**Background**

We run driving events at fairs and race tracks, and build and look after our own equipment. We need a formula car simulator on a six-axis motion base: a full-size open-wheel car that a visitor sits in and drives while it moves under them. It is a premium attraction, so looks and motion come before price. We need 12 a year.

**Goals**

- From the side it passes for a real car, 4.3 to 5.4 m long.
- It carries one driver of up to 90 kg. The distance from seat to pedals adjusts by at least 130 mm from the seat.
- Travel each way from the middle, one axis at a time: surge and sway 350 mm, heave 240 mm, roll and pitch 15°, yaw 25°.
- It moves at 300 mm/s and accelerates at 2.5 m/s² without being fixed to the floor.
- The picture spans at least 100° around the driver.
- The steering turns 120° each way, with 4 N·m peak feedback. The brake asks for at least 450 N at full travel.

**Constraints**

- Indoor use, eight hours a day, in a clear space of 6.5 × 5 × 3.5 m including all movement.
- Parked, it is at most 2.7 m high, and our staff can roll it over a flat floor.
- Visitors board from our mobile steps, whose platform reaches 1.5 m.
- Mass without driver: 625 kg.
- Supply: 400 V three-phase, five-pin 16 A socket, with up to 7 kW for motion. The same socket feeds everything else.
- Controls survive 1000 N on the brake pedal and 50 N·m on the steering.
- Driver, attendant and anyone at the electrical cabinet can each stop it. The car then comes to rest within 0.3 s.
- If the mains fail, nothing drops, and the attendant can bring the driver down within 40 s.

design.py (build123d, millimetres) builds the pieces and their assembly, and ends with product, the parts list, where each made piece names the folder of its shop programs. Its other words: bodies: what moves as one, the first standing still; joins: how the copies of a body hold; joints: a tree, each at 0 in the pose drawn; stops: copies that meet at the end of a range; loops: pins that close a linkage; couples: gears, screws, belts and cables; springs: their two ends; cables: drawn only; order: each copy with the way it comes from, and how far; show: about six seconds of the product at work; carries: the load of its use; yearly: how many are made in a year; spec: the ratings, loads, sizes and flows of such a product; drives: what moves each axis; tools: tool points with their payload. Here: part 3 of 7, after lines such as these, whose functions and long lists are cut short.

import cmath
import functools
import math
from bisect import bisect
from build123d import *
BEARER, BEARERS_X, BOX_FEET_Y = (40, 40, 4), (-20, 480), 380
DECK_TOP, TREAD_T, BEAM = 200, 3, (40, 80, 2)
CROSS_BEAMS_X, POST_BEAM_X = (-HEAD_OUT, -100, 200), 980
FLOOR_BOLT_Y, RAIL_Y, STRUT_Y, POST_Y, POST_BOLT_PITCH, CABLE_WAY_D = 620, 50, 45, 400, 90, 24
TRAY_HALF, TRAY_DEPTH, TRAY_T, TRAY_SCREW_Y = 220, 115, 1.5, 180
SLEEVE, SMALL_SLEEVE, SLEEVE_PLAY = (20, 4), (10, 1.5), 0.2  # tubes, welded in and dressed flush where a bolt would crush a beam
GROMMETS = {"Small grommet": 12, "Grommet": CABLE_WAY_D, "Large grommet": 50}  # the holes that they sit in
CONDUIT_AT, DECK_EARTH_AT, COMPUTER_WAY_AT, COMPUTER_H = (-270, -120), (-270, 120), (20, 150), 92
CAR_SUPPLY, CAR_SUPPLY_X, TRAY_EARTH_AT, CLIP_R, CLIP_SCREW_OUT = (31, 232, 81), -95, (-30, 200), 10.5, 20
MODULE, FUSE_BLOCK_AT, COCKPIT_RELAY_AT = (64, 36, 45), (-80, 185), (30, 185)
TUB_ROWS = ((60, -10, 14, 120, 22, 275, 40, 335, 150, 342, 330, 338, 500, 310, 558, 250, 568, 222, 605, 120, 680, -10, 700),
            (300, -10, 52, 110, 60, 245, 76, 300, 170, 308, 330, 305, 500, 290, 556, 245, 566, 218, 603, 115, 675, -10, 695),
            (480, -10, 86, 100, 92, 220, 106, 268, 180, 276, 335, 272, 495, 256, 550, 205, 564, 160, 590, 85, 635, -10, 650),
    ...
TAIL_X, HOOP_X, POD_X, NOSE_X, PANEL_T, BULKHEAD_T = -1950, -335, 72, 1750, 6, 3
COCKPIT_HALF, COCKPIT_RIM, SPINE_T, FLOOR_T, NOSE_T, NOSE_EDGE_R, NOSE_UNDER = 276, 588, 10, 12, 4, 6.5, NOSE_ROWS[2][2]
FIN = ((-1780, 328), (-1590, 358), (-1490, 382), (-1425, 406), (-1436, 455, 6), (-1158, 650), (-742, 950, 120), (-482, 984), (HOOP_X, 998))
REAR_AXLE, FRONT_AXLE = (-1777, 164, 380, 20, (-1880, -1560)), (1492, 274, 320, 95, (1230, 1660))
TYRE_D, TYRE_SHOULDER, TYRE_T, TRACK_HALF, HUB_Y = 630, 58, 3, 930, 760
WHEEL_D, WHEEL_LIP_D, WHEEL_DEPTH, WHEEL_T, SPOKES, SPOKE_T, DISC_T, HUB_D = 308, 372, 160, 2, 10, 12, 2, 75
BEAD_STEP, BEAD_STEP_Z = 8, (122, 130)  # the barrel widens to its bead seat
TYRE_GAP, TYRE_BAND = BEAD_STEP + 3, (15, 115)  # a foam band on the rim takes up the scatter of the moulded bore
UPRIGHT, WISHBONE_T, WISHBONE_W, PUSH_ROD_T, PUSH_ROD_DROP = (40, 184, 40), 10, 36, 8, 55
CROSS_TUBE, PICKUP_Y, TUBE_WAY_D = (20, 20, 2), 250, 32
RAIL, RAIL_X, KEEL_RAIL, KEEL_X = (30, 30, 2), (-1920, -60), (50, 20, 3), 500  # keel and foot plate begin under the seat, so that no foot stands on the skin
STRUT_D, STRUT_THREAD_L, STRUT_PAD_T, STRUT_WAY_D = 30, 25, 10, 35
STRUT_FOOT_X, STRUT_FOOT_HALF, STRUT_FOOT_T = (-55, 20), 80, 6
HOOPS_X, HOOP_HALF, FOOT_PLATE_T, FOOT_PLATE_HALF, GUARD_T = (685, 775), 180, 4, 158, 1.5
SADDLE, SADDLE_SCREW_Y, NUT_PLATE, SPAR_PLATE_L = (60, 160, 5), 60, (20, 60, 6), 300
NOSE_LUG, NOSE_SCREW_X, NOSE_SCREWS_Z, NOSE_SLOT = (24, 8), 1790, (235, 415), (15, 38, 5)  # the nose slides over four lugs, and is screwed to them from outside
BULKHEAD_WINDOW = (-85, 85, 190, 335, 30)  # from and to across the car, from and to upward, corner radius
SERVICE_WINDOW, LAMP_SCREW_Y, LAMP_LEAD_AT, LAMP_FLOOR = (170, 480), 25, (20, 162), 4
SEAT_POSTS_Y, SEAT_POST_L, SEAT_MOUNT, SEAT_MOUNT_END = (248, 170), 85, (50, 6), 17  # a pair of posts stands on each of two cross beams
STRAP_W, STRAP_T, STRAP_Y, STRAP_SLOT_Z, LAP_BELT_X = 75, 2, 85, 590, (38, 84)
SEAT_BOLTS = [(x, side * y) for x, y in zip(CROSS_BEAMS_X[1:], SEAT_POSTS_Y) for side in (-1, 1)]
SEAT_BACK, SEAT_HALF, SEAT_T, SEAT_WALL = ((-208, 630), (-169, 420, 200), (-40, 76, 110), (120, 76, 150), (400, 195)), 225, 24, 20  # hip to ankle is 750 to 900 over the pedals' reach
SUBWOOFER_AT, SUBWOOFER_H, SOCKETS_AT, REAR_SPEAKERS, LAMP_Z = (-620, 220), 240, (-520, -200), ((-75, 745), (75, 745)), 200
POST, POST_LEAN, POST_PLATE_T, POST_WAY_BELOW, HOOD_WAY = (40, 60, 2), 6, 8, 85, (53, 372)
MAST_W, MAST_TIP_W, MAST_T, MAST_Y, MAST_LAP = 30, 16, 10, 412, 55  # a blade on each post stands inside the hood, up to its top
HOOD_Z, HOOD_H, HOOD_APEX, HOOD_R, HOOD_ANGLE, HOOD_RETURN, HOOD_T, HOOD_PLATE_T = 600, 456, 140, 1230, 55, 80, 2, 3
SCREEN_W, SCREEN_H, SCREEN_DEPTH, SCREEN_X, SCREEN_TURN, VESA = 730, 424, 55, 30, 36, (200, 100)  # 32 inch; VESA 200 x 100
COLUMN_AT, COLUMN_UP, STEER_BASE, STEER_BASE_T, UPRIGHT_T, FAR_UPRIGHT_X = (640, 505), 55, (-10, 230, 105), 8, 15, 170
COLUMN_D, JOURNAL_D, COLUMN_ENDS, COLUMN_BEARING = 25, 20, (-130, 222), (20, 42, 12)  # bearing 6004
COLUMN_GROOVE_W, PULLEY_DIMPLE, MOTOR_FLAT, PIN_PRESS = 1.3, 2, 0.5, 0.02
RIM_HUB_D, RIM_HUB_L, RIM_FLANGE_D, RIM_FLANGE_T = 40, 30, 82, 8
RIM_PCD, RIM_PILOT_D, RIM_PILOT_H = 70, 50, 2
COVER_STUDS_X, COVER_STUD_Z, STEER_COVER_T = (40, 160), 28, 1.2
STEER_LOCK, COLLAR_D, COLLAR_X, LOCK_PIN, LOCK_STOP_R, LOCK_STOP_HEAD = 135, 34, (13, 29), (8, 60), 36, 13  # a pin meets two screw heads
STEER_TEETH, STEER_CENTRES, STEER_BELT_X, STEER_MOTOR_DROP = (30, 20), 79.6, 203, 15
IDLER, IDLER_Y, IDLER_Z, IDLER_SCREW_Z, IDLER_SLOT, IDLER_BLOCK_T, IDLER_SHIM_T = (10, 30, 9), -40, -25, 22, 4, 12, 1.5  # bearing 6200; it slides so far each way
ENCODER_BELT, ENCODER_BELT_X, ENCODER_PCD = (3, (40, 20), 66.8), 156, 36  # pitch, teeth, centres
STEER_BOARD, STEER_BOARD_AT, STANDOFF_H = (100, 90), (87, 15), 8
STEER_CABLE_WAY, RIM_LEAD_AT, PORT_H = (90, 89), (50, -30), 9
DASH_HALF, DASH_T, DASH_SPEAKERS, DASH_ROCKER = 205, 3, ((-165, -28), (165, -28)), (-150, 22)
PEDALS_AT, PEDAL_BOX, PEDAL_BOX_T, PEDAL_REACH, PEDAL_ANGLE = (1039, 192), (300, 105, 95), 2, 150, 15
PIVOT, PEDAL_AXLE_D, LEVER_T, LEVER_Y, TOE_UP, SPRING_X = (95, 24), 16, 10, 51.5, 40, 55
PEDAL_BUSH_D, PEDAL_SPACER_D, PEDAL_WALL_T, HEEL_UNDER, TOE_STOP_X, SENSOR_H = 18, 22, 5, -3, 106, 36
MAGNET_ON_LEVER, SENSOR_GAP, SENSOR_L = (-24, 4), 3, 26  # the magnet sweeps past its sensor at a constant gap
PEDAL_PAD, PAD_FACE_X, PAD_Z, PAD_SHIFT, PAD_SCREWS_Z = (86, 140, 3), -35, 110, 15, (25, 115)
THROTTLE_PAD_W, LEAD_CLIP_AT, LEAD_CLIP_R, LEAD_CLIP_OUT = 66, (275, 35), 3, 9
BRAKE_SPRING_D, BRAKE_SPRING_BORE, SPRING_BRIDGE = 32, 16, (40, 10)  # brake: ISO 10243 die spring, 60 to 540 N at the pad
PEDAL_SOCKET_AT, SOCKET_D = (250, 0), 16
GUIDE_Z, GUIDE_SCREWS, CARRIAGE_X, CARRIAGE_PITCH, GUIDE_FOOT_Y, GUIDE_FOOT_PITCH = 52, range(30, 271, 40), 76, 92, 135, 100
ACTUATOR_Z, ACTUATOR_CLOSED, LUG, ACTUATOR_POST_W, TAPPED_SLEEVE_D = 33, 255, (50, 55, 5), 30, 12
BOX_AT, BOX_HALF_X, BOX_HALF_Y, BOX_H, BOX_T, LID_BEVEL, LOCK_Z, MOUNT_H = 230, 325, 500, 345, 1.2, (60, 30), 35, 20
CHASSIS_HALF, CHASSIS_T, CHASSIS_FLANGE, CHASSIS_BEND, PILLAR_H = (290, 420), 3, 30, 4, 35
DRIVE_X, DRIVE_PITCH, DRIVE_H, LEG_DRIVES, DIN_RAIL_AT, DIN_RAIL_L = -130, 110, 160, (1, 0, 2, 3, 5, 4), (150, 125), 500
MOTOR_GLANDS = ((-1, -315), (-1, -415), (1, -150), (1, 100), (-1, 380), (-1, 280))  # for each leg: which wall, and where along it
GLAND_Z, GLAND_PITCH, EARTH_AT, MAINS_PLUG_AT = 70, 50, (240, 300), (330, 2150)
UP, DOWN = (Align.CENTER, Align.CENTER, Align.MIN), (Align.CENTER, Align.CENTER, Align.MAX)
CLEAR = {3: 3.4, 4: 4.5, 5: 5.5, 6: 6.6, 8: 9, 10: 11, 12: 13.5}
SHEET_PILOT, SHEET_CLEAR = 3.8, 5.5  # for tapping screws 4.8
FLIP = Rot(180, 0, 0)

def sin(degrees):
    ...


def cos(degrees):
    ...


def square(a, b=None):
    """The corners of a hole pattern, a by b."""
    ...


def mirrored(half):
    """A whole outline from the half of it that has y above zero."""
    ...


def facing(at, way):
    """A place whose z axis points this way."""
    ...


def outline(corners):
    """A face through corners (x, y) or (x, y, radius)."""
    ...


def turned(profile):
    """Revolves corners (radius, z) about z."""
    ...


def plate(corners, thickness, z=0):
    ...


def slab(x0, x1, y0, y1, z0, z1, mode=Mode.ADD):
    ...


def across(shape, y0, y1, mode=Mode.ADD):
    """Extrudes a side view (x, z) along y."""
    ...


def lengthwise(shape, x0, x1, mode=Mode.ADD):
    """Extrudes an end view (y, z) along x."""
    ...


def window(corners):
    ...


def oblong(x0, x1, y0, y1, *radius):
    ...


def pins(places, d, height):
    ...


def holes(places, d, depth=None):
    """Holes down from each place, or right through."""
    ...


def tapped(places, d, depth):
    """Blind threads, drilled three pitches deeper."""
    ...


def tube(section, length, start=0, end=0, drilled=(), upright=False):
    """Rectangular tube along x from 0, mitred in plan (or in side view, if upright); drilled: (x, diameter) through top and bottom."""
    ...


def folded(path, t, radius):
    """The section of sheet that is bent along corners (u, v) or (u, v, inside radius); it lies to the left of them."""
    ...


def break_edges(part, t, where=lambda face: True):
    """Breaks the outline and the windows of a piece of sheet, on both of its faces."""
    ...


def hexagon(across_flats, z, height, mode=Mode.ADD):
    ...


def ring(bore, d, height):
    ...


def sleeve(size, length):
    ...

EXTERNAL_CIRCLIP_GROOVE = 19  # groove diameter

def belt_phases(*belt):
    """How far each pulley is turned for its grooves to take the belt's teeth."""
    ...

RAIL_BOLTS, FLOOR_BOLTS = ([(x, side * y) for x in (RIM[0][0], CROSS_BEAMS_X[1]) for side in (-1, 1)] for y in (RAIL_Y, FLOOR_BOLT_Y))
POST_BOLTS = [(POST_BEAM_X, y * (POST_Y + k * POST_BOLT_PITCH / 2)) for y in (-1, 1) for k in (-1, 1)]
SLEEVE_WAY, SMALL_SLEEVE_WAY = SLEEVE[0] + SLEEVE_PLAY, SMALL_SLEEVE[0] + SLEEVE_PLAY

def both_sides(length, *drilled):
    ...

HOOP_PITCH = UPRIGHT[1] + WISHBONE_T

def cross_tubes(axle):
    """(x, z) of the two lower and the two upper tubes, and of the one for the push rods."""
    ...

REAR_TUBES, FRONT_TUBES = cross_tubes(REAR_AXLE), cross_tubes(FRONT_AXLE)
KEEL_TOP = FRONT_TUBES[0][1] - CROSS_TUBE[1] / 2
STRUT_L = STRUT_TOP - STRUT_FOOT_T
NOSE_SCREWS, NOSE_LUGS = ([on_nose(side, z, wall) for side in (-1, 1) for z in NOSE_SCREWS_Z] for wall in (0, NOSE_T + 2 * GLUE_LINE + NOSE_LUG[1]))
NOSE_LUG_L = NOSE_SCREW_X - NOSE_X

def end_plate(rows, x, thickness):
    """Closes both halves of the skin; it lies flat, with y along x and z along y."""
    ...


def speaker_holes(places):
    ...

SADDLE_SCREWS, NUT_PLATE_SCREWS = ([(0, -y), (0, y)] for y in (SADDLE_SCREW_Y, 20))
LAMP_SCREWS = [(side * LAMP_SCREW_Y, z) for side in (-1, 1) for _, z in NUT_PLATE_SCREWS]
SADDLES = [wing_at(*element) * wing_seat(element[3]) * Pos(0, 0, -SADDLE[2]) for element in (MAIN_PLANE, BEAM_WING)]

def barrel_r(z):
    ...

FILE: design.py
def tyre_profile(width, wall):
    """Bead seat, side wall, shoulder and tread; with a wall, those of the inside."""
    r, face = TYRE_D / 2 - wall, TRACK_HALF - HUB_Y - wall
    middle, seat, round_off = face + wall - width / 2, WHEEL_DEPTH - 4 - wall, TYRE_SHOULDER - wall
    bore = lambda z: barrel_r(z) + WHEEL_T + TYRE_GAP + wall
    shoulder = [(r - round_off * (1 - sin(a)), face - round_off * (1 - cos(a))) for a in range(0, 91, 15)] if wall else [(r, face, round_off)]
    half = [(bore(seat - 9), seat - 9 + 0.6 * wall), (bore(seat) + 9 - 0.6 * wall, seat), (WHEEL_LIP_D / 2 + 6 + wall / 5, seat), (212, face - 6), (235, face), *shoulder]
    return outline([(bore(middle), middle), *half, *((x, 2 * middle - z, *radius) for x, z, *radius in reversed(half))])


def tyre(width):
    with BuildPart() as part:
        revolve(Plane.XZ * tyre_profile(width, 0), Axis.Z)
        revolve(Plane.XZ * tyre_profile(width, TYRE_T), Axis.Z, mode=Mode.SUBTRACT)
    return part.part


def make_rear_tyre():
    return tyre(REAR_AXLE[2])


def make_front_tyre():
    return tyre(FRONT_AXLE[2])


WHEEL_INSIDE = [(10.25, WHEEL_T), (barrel_r(WHEEL_T), WHEEL_T, 4), *((barrel_r(z) + out, z, 4) for out, z in zip((0, BEAD_STEP), BEAD_STEP_Z)),
                (barrel_r(WHEEL_DEPTH) + BEAD_STEP, WHEEL_DEPTH, 10), (WHEEL_LIP_D / 2, WHEEL_DEPTH + 3)]


def make_wheel_rim():
    with BuildPart() as part:
        revolve(Plane.XZ * folded(WHEEL_INSIDE[::-1], WHEEL_T, 0), Axis.Z)
    return part.part


def make_tyre_band():
    with BuildPart() as part:
        turned([(barrel_r(z) + WHEEL_T + out, z) for out, ends in ((0, TYRE_BAND), (TYRE_GAP, TYRE_BAND[::-1])) for z in ends])
    return part.part


def make_spoke_plate():
    with BuildPart() as part:
        Cylinder(WHEEL_D / 2, SPOKE_T, align=UP)
        Hole(10.25)
        with BuildSketch():
            with PolarLocations(0, SPOKES):
                add(outline(mirrored([(58, 7, 6), (145, 30, 17)])))
        extrude(amount=SPOKE_T, mode=Mode.SUBTRACT)
    return part.part


def make_brake_disc():
    return ring(20.5, WHEEL_D - 4, DISC_T)


def hub_spacer(length):
    with BuildPart() as part:
        turned([(11, 0), (24.5, 0), (25, 0.5), (25, length - 0.5), (24.5, length), (11, length)])
    return part.part


def make_rear_hub():
    return hub_spacer(REAR_AXLE[3])


def make_front_hub():
    return hub_spacer(FRONT_AXLE[3])


def make_hub_cone():
    with BuildPart() as part:
        turned([(10.25, 0), (HUB_D / 2, 0), (HUB_D / 2, 8), (28, 28), (23, 28), (23, 10), (10.25, 10)])
    return part.part


# ================================================================ Suspension
UPRIGHT_Y = HUB_Y - UPRIGHT[2] / 2


def make_upright():
    """Stands along z; the wheel's stud lies along y."""
    w, h, t = UPRIGHT
    with BuildPart() as part:
        Box(w, t, h)
        holes([Rot(90, 0, 0)], 20)
        tapped([facing((0, 0, side * h / 2), (0, 0, side)) for side in (-1, 1)], 8, 20)
        tapped([facing((side * w / 2, 0, -PUSH_ROD_DROP), (side, 0, 0)) for side in (-1, 1)], 8, 16)
    return part.part


def link(ends, width):
    """A flat bar with round ends."""
    (x0, y0), (x1, y1) = ends
    with Locations(((x0 + x1) / 2, (y0 + y1) / 2)):
        SlotCenterToCenter(math.dist(*ends), width, rotation=math.degrees(math.atan2(y1 - y0, x1 - x0)))


def wishbone(axle):
    apex, roots = (0, UPRIGHT_Y), [(x - axle[0], PICKUP_Y) for x in axle[4]]
    with BuildPart() as part:
        with BuildSketch():
            for root in roots:
                link((apex, root), WISHBONE_W)
        extrude(amount=WISHBONE_T)
        holes([apex], CLEAR[8])
        holes(roots, CLEAR[6])
    return part.part


def make_rear_wishbone():
    return wishbone(REAR_AXLE)


def make_front_wishbone():
    return wishbone(FRONT_AXLE)


def push_rod(axle):
    ends = ((PICKUP_Y, cross_tubes(axle)[-1][1]), (UPRIGHT_Y, axle[1] - PUSH_ROD_DROP))
    with BuildPart() as part:
        with BuildSketch():
            link(ends, 26)
        extrude(amount=PUSH_ROD_T)
        holes(ends[:1], CLEAR[6])
        holes(ends[1:], CLEAR[8])
    return part.part


def make_rear_push_rod():
    return push_rod(REAR_AXLE)


def make_front_push_rod():
    return push_rod(FRONT_AXLE)


# ================================================================ Subframes
CROSS_TUBE_L = 2 * PICKUP_Y + 40
HOOP_TOP = COLUMN_AT[1] - COLUMN_UP - STEER_BASE_T
STEER_SCREW_Y = 80


def make_rail_sleeve():
    return sleeve(SLEEVE, RAIL[1])


def make_tube_sleeve():
    return sleeve(SMALL_SLEEVE, CROSS_TUBE[1])


def make_cross_tube():
    return tube(CROSS_TUBE, CROSS_TUBE_L, drilled=[*both_sides(CROSS_TUBE_L, (PICKUP_Y, SMALL_SLEEVE_WAY)), (CROSS_TUBE_L / 2, SMALL_SLEEVE_WAY)])


def make_hoop_tube():
    return tube(CROSS_TUBE, 2 * HOOP_HALF, drilled=both_sides(2 * HOOP_HALF, (STEER_SCREW_Y, SMALL_SLEEVE_WAY)))


def make_pedal_tube():
    """Takes the driver's foot force from the guides to the keel."""
    return tube(CROSS_TUBE, 2 * FOOT_PLATE_HALF, drilled=both_sides(2 * FOOT_PLATE_HALF, (GUIDE_FOOT_Y, TAPPED_SLEEVE_D + SLEEVE_PLAY)))


def make_tapped_sleeve():
    return ring(6, TAPPED_SLEEVE_D, CROSS_TUBE[1])


def make_short_post():
    return tube(CROSS_TUBE, HOOP_PITCH - CROSS_TUBE[1], drilled=[(40, 4)])  # with a vent


def make_tall_post():
    return tube(CROSS_TUBE, HOOP_TOP - KEEL_TOP - 2 * CROSS_TUBE[1], drilled=[(40, 4)])


def make_floor_rail():
    return tube(RAIL, RAIL_X[1] - RAIL_X[0], drilled=[(x - RAIL_X[0], SLEEVE_WAY) for x, y in RAIL_BOLTS if y > 0])


def make_keel_rail():
    return tube(KEEL_RAIL, NOSE_X - KEEL_X)


TOP_RAIL_X = FRONT_AXLE[4][0] - CROSS_TUBE[0] / 2


def make_top_rail():
    return tube(RAIL, NOSE_X - TOP_RAIL_X)


def make_wing_mount():
    """Carries the rear cross tubes, and rises through the tail to the wing."""
    edge = lambda saddle, end: tuple((saddle * Pos(end * (SADDLE[0] / 2 - 4), 0, 0)).position)[::2]
    rear, half = TAIL_X + 4, CROSS_TUBE[0] / 2 + 0.15
    with BuildPart() as part:
        plate([(rear, FLOOR_T + 16), (-1530, FLOOR_T + 16, 10), (-1530, 275, 10), (FIN[0][0] - 3, 275, 5), (FIN[0][0] - 3, 340, 80), edge(SADDLES[0], 1), edge(SADDLES[0], -1), (-1930, 385, 25), (-2040, 372, 20),
               edge(SADDLES[1], 1), edge(SADDLES[1], -1), (-2125, 345, 30), (rear, 314, 3)], SPINE_T)
        for x, z in REAR_TUBES:
            window(oblong(x - half, x + half, z - half, z + half, 1))
        window(oblong(-1880, -1560, 75, 220, 30))
    return part.part


def make_saddle():
    with BuildPart() as part:
        plate(oblong(-SADDLE[0] / 2, SADDLE[0] / 2, -SADDLE[1] / 2, SADDLE[1] / 2, 5), SADDLE[2])
        holes(SADDLE_SCREWS, CLEAR[5])
    return part.part


def nut_plate(length, screws):
    with BuildPart() as part:
        plate(oblong(-NUT_PLATE[0] / 2, NUT_PLATE[0] / 2, -length / 2, length / 2, 3), NUT_PLATE[2])
        holes(screws, 5)
    return part.part


def make_nut_plate():
    """Bonded inside the tail, behind the lamp."""
    return nut_plate(NUT_PLATE[1], NUT_PLATE_SCREWS)


def make_spar_plate():
    """Bonded inside a wing element, over its saddle."""
    return nut_plate(SPAR_PLATE_L, SADDLE_SCREWS)


def make_nose_bulkhead():
    with BuildPart() as part:
        end_plate(TUB_ROWS, NOSE_X, BULKHEAD_T)
        window(oblong(*BULKHEAD_WINDOW))
        for lug in NOSE_LUGS:  # each lug is set in a slot, and welded from behind
            corners = oblong(-NOSE_LUG[0] / 2 - 0.15, NOSE_LUG[0] / 2 + 0.15, -0.25, NOSE_LUG[1] + 0.25)
            window([tuple((lug * Pos(BULKHEAD_T / 2 - NOSE_LUG_L, u, v)).position)[1:] for u, v in corners])
    return part.part


def make_nose_lug():
    """About its thread."""
    half = NOSE_LUG[0] / 2
    with BuildPart() as part:
        plate(mirrored([(-NOSE_LUG_L, half), (half, half, 10)]), NOSE_LUG[1])
        Hole(4)
    return part.part


def make_strut_pad():
    with BuildPart() as part:
        plate(oblong(-20, 20, -STRUT_Y - 15, STRUT_Y + 15, 4), STRUT_PAD_T)
        holes([(0, -STRUT_Y), (0, STRUT_Y)], 10)
    return part.part


def make_strut_foot():
    with BuildPart() as part:
        plate(oblong(*STRUT_FOOT_X, -STRUT_FOOT_HALF, STRUT_FOOT_HALF, 12), STRUT_FOOT_T)
        holes([(0, -STRUT_Y), (0, STRUT_Y)], CLEAR[10])
    return part.part


def strut(length):
    r = STRUT_D / 2
    with BuildPart() as part:
        turned([(0, 0), (r - 1, 0), (r, 1), (r, length - 1), (r - 1, length), (0, length)])
        tapped([FLIP, (0, 0, length)], 10, STRUT_THREAD_L)
    return part.part


def make_strut():
    return strut(STRUT_L)


def make_seat_post():
    return strut(SEAT_POST_L)


FOOT_PLATE_Z = KEEL_TOP + CROSS_TUBE[1]
GUIDE_FOOT_SCREWS = [(PEDALS_AT[0] + CARRIAGE_X + x, y) for x, y in square(GUIDE_FOOT_PITCH, 2 * GUIDE_FOOT_Y)]
FOOT_PLATE_SCREWS = [(x, side * STEER_SCREW_Y) for x in HOOPS_X for side in (-1, 1)] + [(FRONT_AXLE[4][0], 0)]


def make_foot_plate():
    with BuildPart() as part:
        plate(oblong(KEEL_X, FRONT_AXLE[4][0] + 15, -FOOT_PLATE_HALF + 3, FOOT_PLATE_HALF - 3, 6), FOOT_PLATE_T)
        holes(FOOT_PLATE_SCREWS + GUIDE_FOOT_SCREWS, CLEAR[6])
    return part.part


def make_lead_guard():
    """Lines the two hoops, and keeps the leads that run between them off the driver's legs."""
    half, top, low = HOOP_HALF - CROSS_TUBE[0] - 0.3, HOOP_TOP - CROSS_TUBE[1], FOOT_PLATE_Z + FOOT_PLATE_T + 4
    with BuildPart() as part:
        lengthwise(folded([(half, low), (half, top), (-half, top), (-half, low)], GUARD_T, GUARD_T), HOOPS_X[0] - 8, HOOPS_X[1] + 8)
        holes([(x + COLUMN_AT[0], y, top) for x, y in HOOP_SCREWS], CLEAR[6], GUARD_T)
    return part.part

# ================================================================ Screen stand
POST_L, MAST_X = HOOD_Z - POST_PLATE_T, POST[1] / 2
MAST_SCREWS = mirrored([(MAST_X + MAST_TIP_W / 2, MAST_Y)])
HOOD_CENTRE = HOOD_APEX - HOOD_R
SCREENS = [Pos(SCREEN_X, 0), *(Pos(SCREEN_X, side * (SCREEN_W / 2 + 7)) * Rot(0, 0, side * SCREEN_TURN) * Pos(0, side * SCREEN_W / 2) for side in (-1, 1))]
BRACKET_SCREWS = [(SCREEN_DEPTH + 21, y) for y in (-80, 80)]
HOOD_SCREWS = [tuple((screen * Pos(*at)).position)[:2] for screen in SCREENS for at in BRACKET_SCREWS]


def make_screen_post():
    with BuildPart() as part:
        add(tube(POST, POST_L, POST_LEAN, 0, upright=True))
        holes([Pos(HOOD_Z - POST_WAY_BELOW, 0, -POST[1] / 2) * FLIP], CABLE_WAY_D, POST[2])
    return part.part


def post_flange(front):
    with BuildPart() as part:
        plate(oblong(-38, front, -POST_BOLT_PITCH / 2 - 18, POST_BOLT_PITCH / 2 + 18, 12), POST_PLATE_T)
        holes([(0, -POST_BOLT_PITCH / 2), (0, POST_BOLT_PITCH / 2)], CLEAR[10])
        Hole(CABLE_WAY_D / 2 + 4)
    return part.part


def make_post_plate():
    return post_flange(38)


def make_post_head():
    return post_flange(MAST_X)


def make_hood_mast():
    """Welded to the post's front. The hood's top is screwed to its tip, so that no moment goes through the hood's bottom."""
    top = HOOD_H - HOOD_PLATE_T
    with BuildPart() as part:
        plate([(0, -MAST_LAP), (8, -MAST_LAP), (MAST_W, -POST_PLATE_T), (MAST_W, 20), (MAST_TIP_W, top), (0, top)], MAST_T)
        tapped([facing((MAST_TIP_W / 2, top, MAST_T / 2), (0, 1, 0))], 6, 16)
    return part.part


def hood_point(radius, on=0):
    """At the left end of the hood's arc, and so far on along its tangent."""
    return HOOD_CENTRE + radius * cos(HOOD_ANGLE) - on * sin(HOOD_ANGLE), radius * sin(HOOD_ANGLE) + on * cos(HOOD_ANGLE)


HOOD_BACK = [(HOOD_CENTRE + HOOD_R / cos(HOOD_ANGLE), 0, HOOD_R - HOOD_T), hood_point(HOOD_R, 20), hood_point(HOOD_R - HOOD_RETURN, 20)]


def make_hood_back():
    path = [*((x, -y) for x, y in HOOD_BACK[:0:-1]), *HOOD_BACK]
    with BuildPart() as part:
        extrude(folded(path, HOOD_T, HOOD_T), HOOD_H - 2 * HOOD_PLATE_T, dir=(0, 0, 1))
    return part.part


def hood_plate():
    brow = SCREEN_X - 55
    plate(mirrored([(*HOOD_BACK[0][:2], HOOD_R), (*HOOD_BACK[1], 2 * HOOD_T), (*HOOD_BACK[2], 3), (brow, SCREEN_W / 2 - 2, 40)]), HOOD_PLATE_T)
    holes(HOOD_SCREWS, SHEET_CLEAR)


def make_hood_top(deburred=True):
    with BuildPart() as part:
        hood_plate()
        if deburred:
            break_edges(part, HOOD_PLATE_T)
        holes(MAST_SCREWS, CLEAR[6])
    return part.part


def make_hood_bottom(deburred=True):
    with BuildPart() as part:
        hood_plate()
        if deburred:
            break_edges(part, HOOD_PLATE_T)
        holes([(0, y) for _, y in POST_BOLTS], CLEAR[10])
        holes(mirrored([HOOD_WAY]), CABLE_WAY_D)
        for _, y in MAST_SCREWS:
            window(oblong(MAST_X - 1, MAST_X + MAST_W + 1, y - MAST_T / 2 - 1, y + MAST_T / 2 + 1, 2))
    return part.part


def make_screen_bracket():
    half, toe = HOOD_H / 2 - HOOD_PLATE_T, SCREEN_DEPTH + 32
    with BuildPart() as part:
        across(folded([(toe, half), (SCREEN_DEPTH, half), (SCREEN_DEPTH, -half), (toe, -half)], 2, 2), -VESA[0] / 2 - 15, VESA[0] / 2 + 15)
        holes([facing((SCREEN_DEPTH, y, z), (1, 0, 0)) for y, z in square(*VESA)], CLEAR[6])
        holes([(x, y, z) for x, y in BRACKET_SCREWS for z in (half, 2 - half)], SHEET_PILOT, 2)
    return part.part


def make_screen():
    w, h = SCREEN_W / 2, SCREEN_H / 2
    with BuildPart() as part:
        lengthwise(outline(oblong(-w, w, -h, h, 4)), 0, 16)
        loft([Plane.YZ.offset(x) * outline(oblong(-y, y, -z, z, 20)) for x, y, z in ((16, w - 70, h - 30), (SCREEN_DEPTH, 170, 120))])
        slab(0, 2, 12 - w, w - 12, 16 - h, h - 12, Mode.SUBTRACT)
        holes([facing((SCREEN_DEPTH, y, z), (1, 0, 0)) for y, z in square(*VESA)], 6, 12)
    return part.part


def make_screen_glass():
    with BuildPart() as part:
        slab(1, 2, 13.5 - SCREEN_W / 2, SCREEN_W / 2 - 13.5, 17.5 - SCREEN_H / 2, SCREEN_H / 2 - 13.5)
    return part.part


# ================================================================ Equipment of the car
SUBWOOFER_SCREWS = [(SUBWOOFER_AT[0] + x, SUBWOOFER_AT[1] + y) for x, y in square(264, 160)]
SOCKETS_SCREWS = [(SOCKETS_AT[0] + x, SOCKETS_AT[1]) for x in (-140, 140)]
TRAY_X = (CROSS_BEAMS_X[1] - BEAM[0] / 2 - TRAY_T, CROSS_BEAMS_X[2] + BEAM[0] / 2 + TRAY_T)
COMPUTER_SCREWS, CAR_SUPPLY_SCREWS, MODULE_SCREWS = square(180, 240), [(0, -75), (0, 75)], [(-22, 0), (22, 0)]


def make_seat():
    """Its shell sits on two steel cross mounts; its side walls end under the elbows. It lifts out through the cockpit's opening."""
    (rear, front), (width, t), z, inside = CROSS_BEAMS_X[1:], SEAT_MOUNT, SEAT_POST_L, SEAT_HALF - SEAT_WALL
    side = [(-188, 400, 10), (-95, 400, 40), (-20, 290, 100), (110, 245, 150), (295, 245, 30), (305, 128, 15), (front + width / 2, z), (rear - width / 2, z), (rear - width / 2, 232, 100)]
    with BuildPart() as part:
        across(folded(SEAT_BACK[::-1], SEAT_T, 0), -inside, inside)
        for sign in (-1, 1):
            extrude(outline([(305, sign * inside), (420, sign * (inside - 20)), (420, sign * SEAT_HALF), (305, sign * SEAT_HALF)]), 300, dir=(0, 0, 1), mode=Mode.SUBTRACT)
            lengthwise(outline([(sign * (inside - 45), 45), (sign * inside, 45), (sign * inside, 62)]), 0, front, Mode.SUBTRACT)
            slab(front - 20, front + 20, sign * SEAT_POSTS_Y[1] - 20, sign * SEAT_POSTS_Y[1] + 20, 0, 200, Mode.SUBTRACT)
            slab(-300, 0, sign * STRAP_Y - STRAP_W / 2 - 3, sign * STRAP_Y + STRAP_W / 2 + 3, STRAP_SLOT_Z - 8, STRAP_SLOT_Z + 10, Mode.SUBTRACT)
        for y in (-SEAT_HALF, inside):
            across(outline(side), y, y + SEAT_WALL)
        for x, half in ((rear, SEAT_POSTS_Y[0] + SEAT_MOUNT_END), (front, SEAT_HALF)):
            slab(x - width / 2, x + width / 2, -half, half, z, z + t)
        holes([(x, y, z + t) for x, y in SEAT_BOLTS], CLEAR[10], t)
    return part.part


def make_harness():
    """The shoulder straps are looped round the rear mount; the lap belt passes under the side walls to a steel end plate under each rear bolt."""
    rear, (x0, z0), (x1, z1, r1), (x2, pan, r2) = CROSS_BEAMS_X[1], *SEAT_BACK[:3]
    under, top, reach, slot = SEAT_POST_L - 1, SEAT_POST_L + SEAT_MOUNT[1], SEAT_MOUNT[0] / 2 + 1, x0 + (STRAP_SLOT_Z - z0) * (x1 - x0) / (z1 - z0)
    loop = [(rear - reach + 5, top + 1), (rear + reach, top + 1), (rear + reach, under), (rear - reach, under)]
    strap = [*loop, (x1 - SEAT_T - 6, z1, r1), (slot - SEAT_T - 2, STRAP_SLOT_Z), (slot, STRAP_SLOT_Z), (x1, z1, r1 - STRAP_T), (x2, pan, r2 - STRAP_T), (LAP_BELT_X[1], pan)]
    belt = [(-SEAT_HALF - STRAP_T, top + 46), (-SEAT_HALF - STRAP_T, pan), (SEAT_HALF + STRAP_T, pan), (SEAT_HALF + STRAP_T, top + 46)]
    with BuildPart() as part:
        lengthwise(folded(belt, STRAP_T, 3), *LAP_BELT_X)
        for sign in (-1, 1):
            across(folded(strap, STRAP_T, 3), sign * STRAP_Y - STRAP_W / 2, sign * STRAP_Y + STRAP_W / 2)
            slab(rear - 16, LAP_BELT_X[1], *sorted((sign * SEAT_HALF, sign * (SEAT_HALF + STRAP_T))), top, top + 46)
            slab(rear - 16, rear + 16, *sorted((sign * SEAT_HALF, sign * (SEAT_POSTS_Y[0] + 16))), top, top + STRAP_T)
        pins([(sum(LAP_BELT_X) / 2, 0, pan + STRAP_T)], 44, 14)
        holes([(x, y, top + STRAP_T) for x, y in SEAT_BOLTS[:2]], CLEAR[10], STRAP_T)
    return part.part


def make_speaker():
    """Its face lies on z = 0, toward +z."""
    with BuildPart() as part:
        plate(oblong(-30, 30, -30, 30, 5), 60, -60)
        with BuildPart(mode=Mode.SUBTRACT):
            turned([(0, -6), (8, -10), (21, 0), (0, 0)])
        holes([(k * 23, k * 23, 0) for k in (-1, 1)], 4, 10)
        holes([facing((0, -30, -30), (0, -1, 0))], 6, 12)
    return part.part


def make_subwoofer():
    with BuildPart() as part:
        plate(oblong(-120, 120, -110, 110, 12), SUBWOOFER_H)
        plate(oblong(-142, 142, -95, 95, 8), 3)
        holes(square(264, 160), SHEET_CLEAR)
        with Locations(facing((120, 0, 130), (1, 0, 0))):
            Cone(25, 85, 35, align=DOWN, mode=Mode.SUBTRACT)
    return part.part


def make_socket_strip():
    with BuildPart() as part:
        plate(oblong(-128, 128, -27, 27, 6), 42)
        plate(oblong(-150, 150, -15, 15, 6), 3)
        holes([(x, 0, 42) for x in (-90, -45, 0, 45, 90)], 38, 17)
        holes([(x, 0) for x in (-140, 140)], SHEET_CLEAR)
    return part.part


def make_rear_lamp():
    with BuildPart() as part:
        plate(oblong(-38, 38, -45, 45, 12), 24)
        fillet(part.faces().sort_by(Axis.Z)[-1].edges(), 6)
        holes(LAMP_SCREWS, CLEAR[5])
        holes([(x, y, 24) for x, y in LAMP_SCREWS], 9.5, 24 - LAMP_FLOOR)
    return part.part


def make_computer_tray():
    """Hangs on two cross beams; z = 0 is their underside."""
    with BuildPart() as part:
        across(folded([(TRAY_X[0], 60), (TRAY_X[0], -TRAY_DEPTH), (TRAY_X[1], -TRAY_DEPTH), (TRAY_X[1], 60)], TRAY_T, TRAY_T), -TRAY_HALF, TRAY_HALF)
        holes([facing((sum(TRAY_X) / 2, side * TRAY_SCREW_Y, BEAM[1] / 2), (1, 0, 0)) for side in (-1, 1)], SHEET_CLEAR)
        holes([(sum(TRAY_X) / 2 + x, y, -TRAY_DEPTH) for x, y in COMPUTER_SCREWS], CLEAR[4])
        holes([(CAR_SUPPLY_X + x, y, -TRAY_DEPTH) for x, y in CAR_SUPPLY_SCREWS], CLEAR[4])
        holes([(at[0] + x, at[1] + y, -TRAY_DEPTH) for at in (FUSE_BLOCK_AT, COCKPIT_RELAY_AT) for x, y in MODULE_SCREWS], CLEAR[4])
        holes([(*TRAY_EARTH_AT, -TRAY_DEPTH)], CLEAR[6])
    return part.part


def make_car_supply():
    w, length, h = CAR_SUPPLY
    with BuildPart() as part:
        plate(oblong(-w / 2, w / 2, -length / 2, length / 2, 2), h)
        holes([Pos(x, y) * FLIP for x, y in CAR_SUPPLY_SCREWS], 4, 10)
    return part.part


def module_terminal(k):
    return 10 * (k - 2), 0, MODULE[2]


def tray_module():
    """A screw-on device with a row of five terminals."""
    length, width, height = MODULE
    with BuildPart() as part:
        plate(oblong(-length / 2, length / 2, -width / 2, width / 2, 2), height)
        holes([module_terminal(k) for k in range(5)], 8, 5)
        holes([Pos(x, y) * FLIP for x, y in MODULE_SCREWS], 4, 10)
    return part.part


def make_computer():
    with BuildPart() as part:
        plate(oblong(-120, 120, -160, 160, 6), COMPUTER_H)
        holes([Pos(x, y) * FLIP for x, y in COMPUTER_SCREWS], 4, 10)
        for x in range(-90, 91, 15):
            slab(x - 3, x + 3, -160, -156, 20, 72, Mode.SUBTRACT)
    return part.part


# ================================================================ Steering unit
COLUMN_SEAT, BEARING_JOURNAL_D = (COLUMN_BEARING[1] - 0.02, COLUMN_BEARING[2]), JOURNAL_D + 0.015  # N7 and m5
STEER_MOTOR_AT = (-math.sqrt(STEER_CENTRES ** 2 - STEER_MOTOR_DROP ** 2), -STEER_MOTOR_DROP)
NEAR_FEET, FAR_FEET, BLOCK_FEET = (-25, 25), (-36, 88), (-92, -64)  # y of the screws under each upright
STEER_BELT = (5, STEER_TEETH, STEER_CENTRES, (complex(IDLER_Y, IDLER_Z) * STEER_CENTRES / complex(*STEER_MOTOR_AT), IDLER[1]))
STEER_COVER_SCREWS, DASH_SCREWS_Y, STEER_EDGE_Z = (20, 110, 200), (-60, 60), -COLUMN_UP - STEER_BASE_T / 2
HOOP_SCREWS = [(x - COLUMN_AT[0], side * STEER_SCREW_Y) for x in HOOPS_X for side in (-1, 1)]
UPRIGHT_SCREWS = [*((UPRIGHT_T / 2, y) for y in NEAR_FEET), *((FAR_UPRIGHT_X + UPRIGHT_T / 2, y) for y in FAR_FEET + BLOCK_FEET)]
ENCODER_SCREWS = [(ENCODER_BELT[2] + ENCODER_PCD / 2 * cos(a), ENCODER_PCD / 2 * sin(a)) for a in (0, 120, 240)]
STEER_MOTOR_SCREWS = [(STEER_MOTOR_AT[0] + y, STEER_MOTOR_AT[1] + z) for y, z in square(22)]
RIM_SCREWS = [(RIM_PCD / 2 * cos(a), RIM_PCD / 2 * sin(a)) for a in range(0, 360, 60)]


LOCK_PIN_X = sum(COLLAR_X) / 2
LOCK_STOP_ANGLE = STEER_LOCK + math.degrees(math.asin((LOCK_PIN[0] + LOCK_STOP_HEAD) / 2 / LOCK_STOP_R))
LOCK_STOPS = [(side * LOCK_STOP_R * sin(LOCK_STOP_ANGLE), LOCK_STOP_R * cos(LOCK_STOP_ANGLE)) for side in (1, -1)]
COLUMN_GROOVES = (-COLUMN_GROOVE_W, FAR_UPRIGHT_X + UPRIGHT_T)  # for a circlip outside each bearing
PULLEY_TURNS = [math.degrees(math.atan2(*STEER_MOTOR_AT[::-1])) + phase for phase in belt_phases(*STEER_BELT)]  # of the column's and the motor's


def board_holes(size, at=(0, 0)):
    return [(at[0] + x, at[1] + y) for x, y in square(size[0] - 10, size[1] - 10)]


def bare_board(size):
    with BuildPart() as part:
        plate(oblong(-size[0] / 2, size[0] / 2, -size[1] / 2, size[1] / 2), 1.6)
        holes(board_holes(size), 3.2)
    return part.part


def make_steering_board():
    return bare_board(STEER_BOARD)


def make_steering_base():
    rear, front, half = STEER_BASE
    with BuildPart() as part:
        plate(oblong(rear, front, -half, half), STEER_BASE_T)
        holes(UPRIGHT_SCREWS, CLEAR[5])
        holes(HOOP_SCREWS, 6)
        holes([STEER_CABLE_WAY], 20)
        holes(board_holes(STEER_BOARD, STEER_BOARD_AT), 3)
        tapped([facing((x, side * half, STEER_BASE_T / 2), (0, side, 0)) for x in STEER_COVER_SCREWS for side in (-1, 1)], 4, 10)
        tapped([facing((rear, y, STEER_BASE_T / 2), (-1, 0, 0)) for y in DASH_SCREWS_Y], 4, 10)
    return part.part


def steering_upright(y0, y1, top, feet):
    """Lies flat, with the unit's y along x and its z along y."""
    plate(oblong(y0, y1, -COLUMN_UP, top), UPRIGHT_T)
    tapped([facing((y, -COLUMN_UP, UPRIGHT_T / 2), (0, -1, 0)) for y in feet], 5, 14)


def column_seat():
    holes([(0, 0, UPRIGHT_T)], *COLUMN_SEAT)
    Hole(18)


def make_near_upright():
    with BuildPart() as part:
        steering_upright(-38, 38, 35, NEAR_FEET)
        column_seat()
        holes(LOCK_STOPS, 8)
    return part.part


def make_far_upright():
    with BuildPart() as part:
        steering_upright(-52, 100, 35, FAR_FEET)
        column_seat()
        holes([(ENCODER_BELT[2], 0)], 20)
        holes(ENCODER_SCREWS, CLEAR[3])
        holes([(IDLER_Y, IDLER_SCREW_Z)], 6)
    return part.part


def make_motor_block():
    with BuildPart() as part:
        steering_upright(-102, -54, 10, BLOCK_FEET)
        holes([STEER_MOTOR_AT], 12.5)
        holes(STEER_MOTOR_SCREWS, CLEAR[3])
    return part.part


def make_idler_block():
    """Drawn up until the belt is tight, and clamped by the screw in its slot."""
    with BuildPart() as part:
        plate(oblong(IDLER_Y - 11, IDLER_Y + 11, IDLER_Z - 12, IDLER_SCREW_Z + 16, 2), IDLER_BLOCK_T)
        with BuildSketch():
            link([(IDLER_Y, IDLER_SCREW_Z + end * IDLER_SLOT) for end in (-1, 1)], CLEAR[6])
        extrude(amount=IDLER_BLOCK_T, mode=Mode.SUBTRACT)
        holes([(IDLER_Y, IDLER_Z)], IDLER[0])
    return part.part


def make_steering_shaft():
    (rear, front), r, journal = COLUMN_ENDS, COLUMN_D / 2, JOURNAL_D / 2
    near, far = COLUMN_BEARING[2], FAR_UPRIGHT_X + UPRIGHT_T - COLUMN_BEARING[2]
    collar, seat = COLLAR_D / 2, BEARING_JOURNAL_D / 2
    groove = lambda x: [(journal, x), (EXTERNAL_CIRCLIP_GROOVE / 2, x), (EXTERNAL_CIRCLIP_GROOVE / 2, x + COLUMN_GROOVE_W), (journal, x + COLUMN_GROOVE_W)]
    with BuildPart() as part:
        turned([(0, rear), (journal - 0.8, rear), (journal, rear + 0.8), *groove(COLUMN_GROOVES[0]), (seat, 1), (seat, near), (r, near), (r, COLLAR_X[0]), (collar, COLLAR_X[0]), (collar, COLLAR_X[1]), (r, COLLAR_X[1]),
                (r, far), (seat, far), (seat, COLUMN_GROOVES[1] - 1), *groove(COLUMN_GROOVES[1]), (journal, front - 0.8), (journal - 0.8, front), (0, front)])
        holes([facing((0, 0, x), (0, 1, 0)) for x in (LOCK_PIN_X, rear + RIM_HUB_L / 2)], LOCK_PIN[0] - PIN_PRESS)
        holes([Rot(0, 0, PULLEY_TURNS[0]) * facing((0, journal, STEER_BELT_X + 10.5), (0, 1, 0))], 4.2, PULLEY_DIMPLE)  # the pulley's set screw reaches into the shaft
    return part.part


def make_steering_cover():
    rear, front, half = STEER_BASE
    low, t = 0.3 - COLUMN_UP - STEER_BASE_T, STEER_COVER_T
    with BuildPart() as part:
        lengthwise(folded([(half + t, low), (half + t, 48), (-half - t, 48), (-half - t, low)], t, t), rear + 1, front)
        holes([facing((x, 0, STEER_EDGE_Z), (0, 1, 0)) for x in STEER_COVER_SCREWS], CLEAR[4])
        holes([facing((x, 0, COVER_STUD_Z), (0, 1, 0)) for x in COVER_STUDS_X], 5)
    return part.part


def make_dash_panel():
    with BuildPart() as part:
        plate([(y, z, 15) for z, y in mirrored([(-COLUMN_UP - STEER_BASE_T - 5, DASH_HALF), (35, DASH_HALF), (55, 130)])], DASH_T)
        Hole(JOURNAL_D / 2 + 2)
        holes([(y, STEER_EDGE_Z) for y in DASH_SCREWS_Y], CLEAR[4])
        holes([DASH_ROCKER], 22.5)
        holes([RIM_LEAD_AT], GROMMETS["Small grommet"])
        speaker_holes(DASH_SPEAKERS)
    return part.part


def make_gear_motor():
    """Its face lies on z = 0, and the shaft points to +z."""
    with BuildPart() as part:
        turned([(4.02, 6), (6, 6), (6, 0), (20, 0), (20, -32), (19, -32), (19, -100, 2), (6, -100), (6, -103), (0, -103), (0, -20), (4.02, -20)])
        holes(square(22), 3, 16)
    return part.part


def make_encoder():
    with BuildPart() as part:
        turned([(3.02, 4), (9.95, 4), (9.95, 0), (25, 0), (25, -36, 3), (0, -36), (0, -20), (3.02, -20)])
        holes([(ENCODER_PCD / 2 * cos(a), ENCODER_PCD / 2 * sin(a), 0) for a in (0, 120, 240)], 3, 8)
    return part.part


def unit_shaft(d, length, flat=0):
    with BuildPart() as part:
        pins([(0, 0, -19.98)], d, length + 19.98)
        slab(-d, d, d / 2 - flat, d, length - 15, length, Mode.SUBTRACT)
    return part.part


def make_rim_hub():
    """Pinned to the shaft, whose end lies on z = 0."""
    r, flange, bore, pilot, top = RIM_HUB_D / 2, RIM_FLANGE_D / 2, JOURNAL_D / 2 + 0.015, RIM_PILOT_D / 2 - 0.05, RIM_FLANGE_T + RIM_PILOT_H
    with BuildPart() as part:
        turned([(0, 0), (bore, 0), (bore, 0.5 - RIM_HUB_L), (bore + 0.5, -RIM_HUB_L), (r - 1, -RIM_HUB_L), (r, 1 - RIM_HUB_L), (r, -4), (r + 4, 0), (flange - 0.5, 0), (flange, 0.5),
                (flange, RIM_FLANGE_T - 0.5), (flange - 0.5, RIM_FLANGE_T), (pilot, RIM_FLANGE_T), (pilot, top - 0.5), (pilot - 0.5, top), (0, top)])
        holes(RIM_SCREWS, CLEAR[5])
        holes([facing((0, 0, -RIM_HUB_L / 2), (1, 0, 0))], LOCK_PIN[0] - PIN_PRESS)
    return part.part


def make_steering_rim():
    """Faces the driver along +z; x is up."""
    back, face, seat = 20, 42, RIM_FLANGE_T + RIM_PILOT_H + 0.5
    dials = [(-38, 0), *((x, side * y) for x, y in ((28, 18), (-2, 34)) for side in (-1, 1))]
    with BuildPart() as part:
        turned([(0, seat), (RIM_PILOT_D / 2, seat), (RIM_PILOT_D / 2, RIM_FLANGE_T), (RIM_FLANGE_D / 2, RIM_FLANGE_T), (RIM_FLANGE_D / 2, back), (0, back)])
        plate(mirrored([(-78, 72, 14), (-30, 80, 20), (10, 128), (32, 128), (38, 78, 10), (58, 72, 8), (60, 120), (84, 112, 12), (92, 0)]), face - back, back)
        for side in (-1, 1):
            with BuildLine(Plane.XY.offset((back + face) / 2), mode=Mode.PRIVATE) as grip:
                Spline((72, side * 112), (10, side * 127), (-50, side * 118), (-76, side * 68))
            with BuildSketch(Plane(grip.line @ 0, z_dir=grip.line % 0)):
                Circle(15)
            sweep(path=grip.line)
            plate(oblong(-45, 45, *sorted((side * 38, side * 108)), 12), 3, RIM_FLANGE_T + 2)  # shift paddle
        plate(oblong(62, 83, -62, 62, 6), 3, face)  # display
        pins([(x, side * y, face) for x, y in ((72, 78), (24, 60), (4, 60), (-18, 58), (-42, 54)) for side in (-1, 1)], 11, 6)  # buttons
        pins([facing((47, side * 32, face), (0, side, 0)) for side in (-1, 1)], 18, 24)  # thumb wheels
        pins([(4, 0, face)], 30, 12)
        pins([(x, y, face) for x, y in dials], 20, 3)
        for x, y in dials:
            plate(oblong(x - 8, x + 8, y - 2.5, y + 2.5, 2), 10, face)
        for d, height in ((9, 3), (3, 14)):  # toggles
            pins([(-63, y, face) for y in (-20, 0, 20)], d, height)
        holes([Pos(x, y, RIM_FLANGE_T) * FLIP for x, y in RIM_SCREWS], 5, 14)
    return part.part


def make_standoff():
    with BuildPart() as part:
        hexagon(5.5, 0, STANDOFF_H)
        pins([FLIP], 3, 6)
        holes([(0, 0, STANDOFF_H)], 3, 6)
    return part.part


def panel_head(d, neck, profile):
    with BuildPart() as part:
        turned([(0, -neck), (d / 2, -neck), (d / 2, 0), *profile])
    return part.part


def make_stop_button():
    return panel_head(22, 14, [(15, 0), (15, 10), (11, 10), (11, 18), (20, 18), (20, 30, 8), (0, 32)])


def make_selector():
    with BuildPart() as part:
        add(panel_head(22, 14, [(15, 0), (15, 12, 2), (0, 12)]))
        plate(oblong(-4, 4, -14, 22, 3), 14, 12)
    return part.part


def make_panel_socket():
    return panel_head(SOCKET_D, 10, [(9.5, 0), (9.5, 2), (SOCKET_D / 2, 2), (SOCKET_D / 2, 8), (6.5, 8), (6.5, 3), (0, 3)])


def angled_plug():
    """Its lead leaves along x."""
    with BuildPart() as part:
        turned([(SOCKET_D / 2, 0), (9.5, 0), (9.5, 8), (8, 8), (8, 24, 4), (0, 24), (0, 6), (SOCKET_D / 2, 6)])
        pins([facing((0, 0, 15), (1, 0, 0))], 10, 24)
    return part.part


def switch_block(width, height, depth):
    with BuildPart() as part:
        plate(oblong(-width / 2, width / 2, -height / 2, height / 2, 2), depth)
        holes([FLIP], 22, 14)
    return part.part


def make_lock_barrel():
    with BuildPart() as part:
        add(panel_head(19, 14, [(11.5, 0), (11.5, 3, 1.5), (0, 3)]))
        slab(-0.8, 0.8, -4, 4, -8, 3, Mode.SUBTRACT)
    return part.part


def make_lock_cam():
    with BuildPart() as part:
        hexagon(22, 0, 16)
        holes([FLIP], 19, 14)
        plate(oblong(-9, 9, -26, -10, 3), 3, BOX_T)
    return part.part


def gland(d, cable, height):
    with BuildPart() as part:
        hexagon(d + 4, 0, 5)
        turned([(0, -10), (d / 2, -10), (d / 2, 9), (d / 2 + 2, 9), (d / 2 + 2, height, 6 if d > 12 else 3), (0, height)])
        Hole(cable / 2)
    return part.part


def gland_nut(d):
    with BuildPart() as part:
        hexagon(d + 6, 0, 6)
        Hole(d / 2)
    return part.part


# ================================================================ Pedal unit
BOX_L, BOX_SIDE, BOX_WALL = PEDAL_BOX
HEEL = ((-10, 2 * PEDAL_BOX_T + 4), (25, BOX_WALL))
TOE_STOP_Z = TOE_UP - PEDAL_AXLE_D / 2
PEDAL_BARS = [(PIVOT[0] + x, PIVOT[1] + z) for x, z in ((0, 0), (-42, HEEL_UNDER - PEDAL_AXLE_D / 2), (TOE_STOP_X * cos(PEDAL_ANGLE) + TOE_STOP_Z * sin(PEDAL_ANGLE), TOE_STOP_Z * cos(PEDAL_ANGLE) - TOE_STOP_X * sin(PEDAL_ANGLE)))]
PEDAL_COVER_X, PEDAL_COVER_SCREWS = (145, BOX_L - PEDAL_WALL_T), (170, 270)
SPRING_L = PIVOT[1] + TOE_UP - PEDAL_BOX_T
SPRING_SEATS = [(PIVOT[0] + SPRING_X, side * LEVER_Y) for side in (-1, 1)]
SENSORS = [(PIVOT[0] + MAGNET_ON_LEVER[0] + 1, side * LEVER_Y - LEVER_T / 2 - SENSOR_GAP - SENSOR_L / 2) for side in (-1, 1)]
SPACER_L = LEVER_Y - LEVER_T / 2 - 0.1
CARRIAGE_SCREWS, CARRIAGES = square(20, 25), (-CARRIAGE_PITCH / 2, CARRIAGE_PITCH / 2)


def make_pedal_box():
    t, end = PEDAL_BOX_T, BOX_L - PEDAL_WALL_T
    with BuildPart() as part:
        lengthwise(folded([(-BOX_SIDE, BOX_WALL), (-BOX_SIDE, 0), (BOX_SIDE, 0), (BOX_SIDE, BOX_WALL)], t, t), HEEL[0][0], end)
        across(outline([*HEEL, (HEEL[0][0], BOX_WALL)]), -BOX_SIDE, BOX_SIDE, Mode.SUBTRACT)
        for places, d in ((PEDAL_BARS, CLEAR[6]), ([(x, GUIDE_Z) for x in GUIDE_SCREWS], 3), ([(x, BOX_WALL - 9) for x in PEDAL_COVER_SCREWS], 5)):
            holes([facing((x, 0, z), (0, 1, 0)) for x, z in places], d)
        holes(SPRING_SEATS, CLEAR[8])
        holes([(x, y + k * 9) for x, y in SENSORS for k in (-1, 1)], CLEAR[3])
    return part.part


def make_pedal_wall():
    """Closes the box ahead, and bears the actuator's push."""
    with BuildPart() as part:
        plate(oblong(-BOX_SIDE, BOX_SIDE, 0, BOX_WALL, 2 * PEDAL_BOX_T), PEDAL_WALL_T)
    return part.part


def make_spring_bridge():
    """Under the floor, it takes the springs' force to the side walls."""
    with BuildPart() as part:
        plate(oblong(-SPRING_BRIDGE[0] / 2, SPRING_BRIDGE[0] / 2, -BOX_SIDE, BOX_SIDE, 3), SPRING_BRIDGE[1])
        holes([(0, y) for _, y in SPRING_SEATS], CLEAR[8])
    return part.part


def make_heel_plate():
    with BuildPart() as part:
        plate(oblong(0, math.dist(*HEEL), -BOX_SIDE, BOX_SIDE, 2), PEDAL_BOX_T)
    return part.part


def make_pedal_cover():
    t, top = PEDAL_BOX_T, BOX_WALL + 2 * PEDAL_BOX_T
    with BuildPart() as part:
        lengthwise(folded([(BOX_SIDE + t, BOX_WALL - 16), (BOX_SIDE + t, top), (-BOX_SIDE - t, top), (-BOX_SIDE - t, BOX_WALL - 16)], t, t), *PEDAL_COVER_X)
        for x in PEDAL_COVER_SCREWS:  # with the wing nuts slack, it lifts off its studs
            across(outline([(x - 3, 0), (x + 3, 0), (x + 3, BOX_WALL - 6, 2.9), (x - 3, BOX_WALL - 6, 2.9)]), -BOX_SIDE - t, BOX_SIDE + t, Mode.SUBTRACT)
        holes([(*PEDAL_SOCKET_AT, top)], SOCKET_D + 0.3, t)
        holes([(x, y, top) for x, y in mirrored([LEAD_CLIP_AT])], CLEAR[4], t)
    return part.part


def make_pedal_axle():
    r, length = PEDAL_AXLE_D / 2, 2 * (BOX_SIDE - PEDAL_BOX_T)
    with BuildPart() as part:
        Cylinder(r, length, align=UP)
        tapped([FLIP, (0, 0, length)], 6, 14)
    return part.part


def make_pedal_spacer():
    return ring(PEDAL_AXLE_D + 0.5, PEDAL_SPACER_D, SPACER_L)


def make_pedal_lever():
    """About its pivot: heel behind, toe ahead with a tongue for the spring, and the arm above."""
    top = PAD_Z + PEDAL_PAD[1] - 10
    with BuildPart() as part:
        plate([(-52, HEEL_UNDER, 3), (-22, HEEL_UNDER, 4), (-14, -17, 8), (15, -17, 10), (24, TOE_UP, 10), (SPRING_X - 6, TOE_UP), (SPRING_X - 4, TOE_UP - 6, 2), (SPRING_X + 4, TOE_UP - 6, 2), (SPRING_X + 6, TOE_UP),
               (116, TOE_UP, 3), (116, TOE_UP + 13, 4), (22, TOE_UP + 26, 12), (-3, 130, 100), (-17, top, 6), (PAD_FACE_X, top), (PAD_FACE_X, PAD_Z, 5), (-16, 30, 20), (-20, 12, 6), (-52, 9, 3)], LEVER_T)
        Hole(PEDAL_BUSH_D / 2)
        tapped([facing((PAD_FACE_X, PAD_Z + z, LEVER_T / 2), (-1, 0, 0)) for z in PAD_SCREWS_Z], 4, 10)
        holes([(*MAGNET_ON_LEVER, LEVER_T)], 6.1, 3)
    return part.part


def perforated_pad(width, columns):
    """Its screws lie on x = 0."""
    w, h, t = PEDAL_PAD
    inner = PAD_SHIFT - w / 2
    outer = inner + width
    with BuildPart() as part:
        plate([(inner, 0, 8), (outer - 24, 0, 8), (outer, 30, 10), (outer, h, 8), (inner, h, 8)], t)
        holes([(0, z) for z in PAD_SCREWS_Z], CLEAR[4])
        holes([(x, z) for x in columns for z in range(40, 116, 15) if (x, z) != (0, PAD_SCREWS_Z[1])], 9)
    return part.part


def make_pedal_pad():
    return perforated_pad(PEDAL_PAD[0], (-15, 0, 15, 30))


def make_throttle_pad():
    return perforated_pad(THROTTLE_PAD_W, (-15, 0, 15))


def make_pedal_sensor():
    with BuildPart() as part:
        plate(oblong(-5, 5, -SENSOR_L / 2, SENSOR_L / 2, 2), SENSOR_H)
        holes([Pos(0, y) * FLIP for y in (-9, 9)], 3, 8)
    return part.part


def make_guide_rail():
    """Miniature rail 15, on z = 0 along x."""
    with BuildPart() as part:
        lengthwise(outline([(-7.5, 0), (7.5, 0), (7.5, 5), (6, 6.5), (7.5, 8), (7.5, 10), (-7.5, 10), (-7.5, 8), (-6, 6.5), (-7.5, 5)]), 8, BOX_L - 5)
        holes([(x, 0) for x in GUIDE_SCREWS], 3.5)
        holes([(x, 0, 10) for x in GUIDE_SCREWS], 6, 4.5)
    return part.part


def make_guide_carriage():
    with BuildPart() as part:
        lengthwise(outline([(-16, 4), (-7.52, 4), (-7.52, 5), (-6.03, 6.5), (-7.52, 8), (-7.52, 10.02), (7.52, 10.02), (7.52, 8), (6.03, 6.5), (7.52, 5), (7.52, 4), (16, 4), (16, 16), (-16, 16)]), -21, 21)
        holes([(x, y, 16) for x, y in CARRIAGE_SCREWS], 3, 7)
    return part.part


GUIDE_FOOT_Z = FOOT_PLATE_Z + FOOT_PLATE_T - PEDALS_AT[1]


def make_guide_foot():
    face = BOX_SIDE + 16
    with BuildPart() as part:
        lengthwise(folded([(face, GUIDE_Z + 20), (face, GUIDE_FOOT_Z), (FOOT_PLATE_HALF - 3, GUIDE_FOOT_Z)], 3, 3), CARRIAGES[0] - 22, CARRIAGES[1] + 22)
        across(outline(oblong(-22, 22, 25, 100, 10)), face, face + 3, Mode.SUBTRACT)
        holes([facing((at + x, face, GUIDE_Z + z), (0, 1, 0)) for at in CARRIAGES for x, z in CARRIAGE_SCREWS], CLEAR[3])
        holes([(x - PEDALS_AT[0] - CARRIAGE_X, y) for x, y in GUIDE_FOOT_SCREWS if y > 0], CLEAR[6])
    return part.part


def make_actuator_lug():
    """About its hole."""
    with BuildPart() as part:
        plate([(-12, 12, 11), (-12, 12 - LUG[1]), (LUG[0] - 12, 12 - LUG[1]), (LUG[0] - 12, 12)], LUG[2])
        Hole(CLEAR[6] / 2)
    return part.part


def make_actuator_post():
    """About its hole. It leans on the lower and the upper cross tube, so that the driver's push does not go through its welds."""
    pin = PEDALS_AT[1] + ACTUATOR_Z
    with BuildPart() as part:
        plate(oblong(-12, ACTUATOR_POST_W - 12, KEEL_TOP - pin, FRONT_TUBES[3][1] + CROSS_TUBE[1] / 2 - pin, 2), LUG[2])
        Hole(CLEAR[6] / 2)
    return part.part


def clevis(z):
    slab(-12, 12, -LUG[2] / 2 - 0.1, LUG[2] / 2 + 0.1, z - 14, z + 14, Mode.SUBTRACT)
    holes([Pos(0, 0, z) * Rot(90, 0, 0)], 6.2)


def make_actuator_case():
    """From its pin along z; the motor lies beside the tube."""
    mouth = ACTUATOR_CLOSED - 30
    with BuildPart() as part:
        slab(-10, 10, -9, 9, -10, 16)
        plate(oblong(-20, 60, -20, 20, 19), 30, 16)
        plate(oblong(-15, 15, -15, 15, 6), mouth - 46, 46)
        pins([(39, 0, 46)], 37, 85)
        holes([(0, 0, mouth)], 20.04, 15)
        holes([(0, 0, mouth - 15)], 24.04, PEDAL_REACH + 10)
        clevis(0)
    return part.part


def make_actuator_rod():
    foot = ACTUATOR_CLOSED - 55 - PEDAL_REACH
    with BuildPart() as part:
        turned([(0, foot), (12, foot), (12, foot + 10), (10, foot + 10), (10, ACTUATOR_CLOSED - 22), (0, ACTUATOR_CLOSED - 22)])
        slab(-10, 10, -9, 9, ACTUATOR_CLOSED - 22, ACTUATOR_CLOSED + 10)
        clevis(ACTUATOR_CLOSED)
    return part.part


# ================================================================ Control box
BOX_MOUNTS = [(x - BOX_AT, y * BOX_FEET_Y) for x in BEARERS_X for y in (-1, 1)]
CHASSIS_Z, DOOR_TOP, WALL_TOP = BOX_T + PILLAR_H, BOX_H - LID_BEVEL[1] - 14, BOX_H - 2 * BOX_T

LID_SCREWS = [(y, BOX_H - 16) for y in (-380, 0, 380)]
DOOR_SCREWS = [(20 - BOX_HALF_Y, DOOR_TOP - 20)]
LEG_GLANDS = [[(side, y + k * GLAND_PITCH / 2) for k in (-1, 1)] for side, y in MOTOR_GLANDS]
SERVO_DRIVES = [(DRIVE_X, (k - 2.5) * DRIVE_PITCH) for k in range(6)]
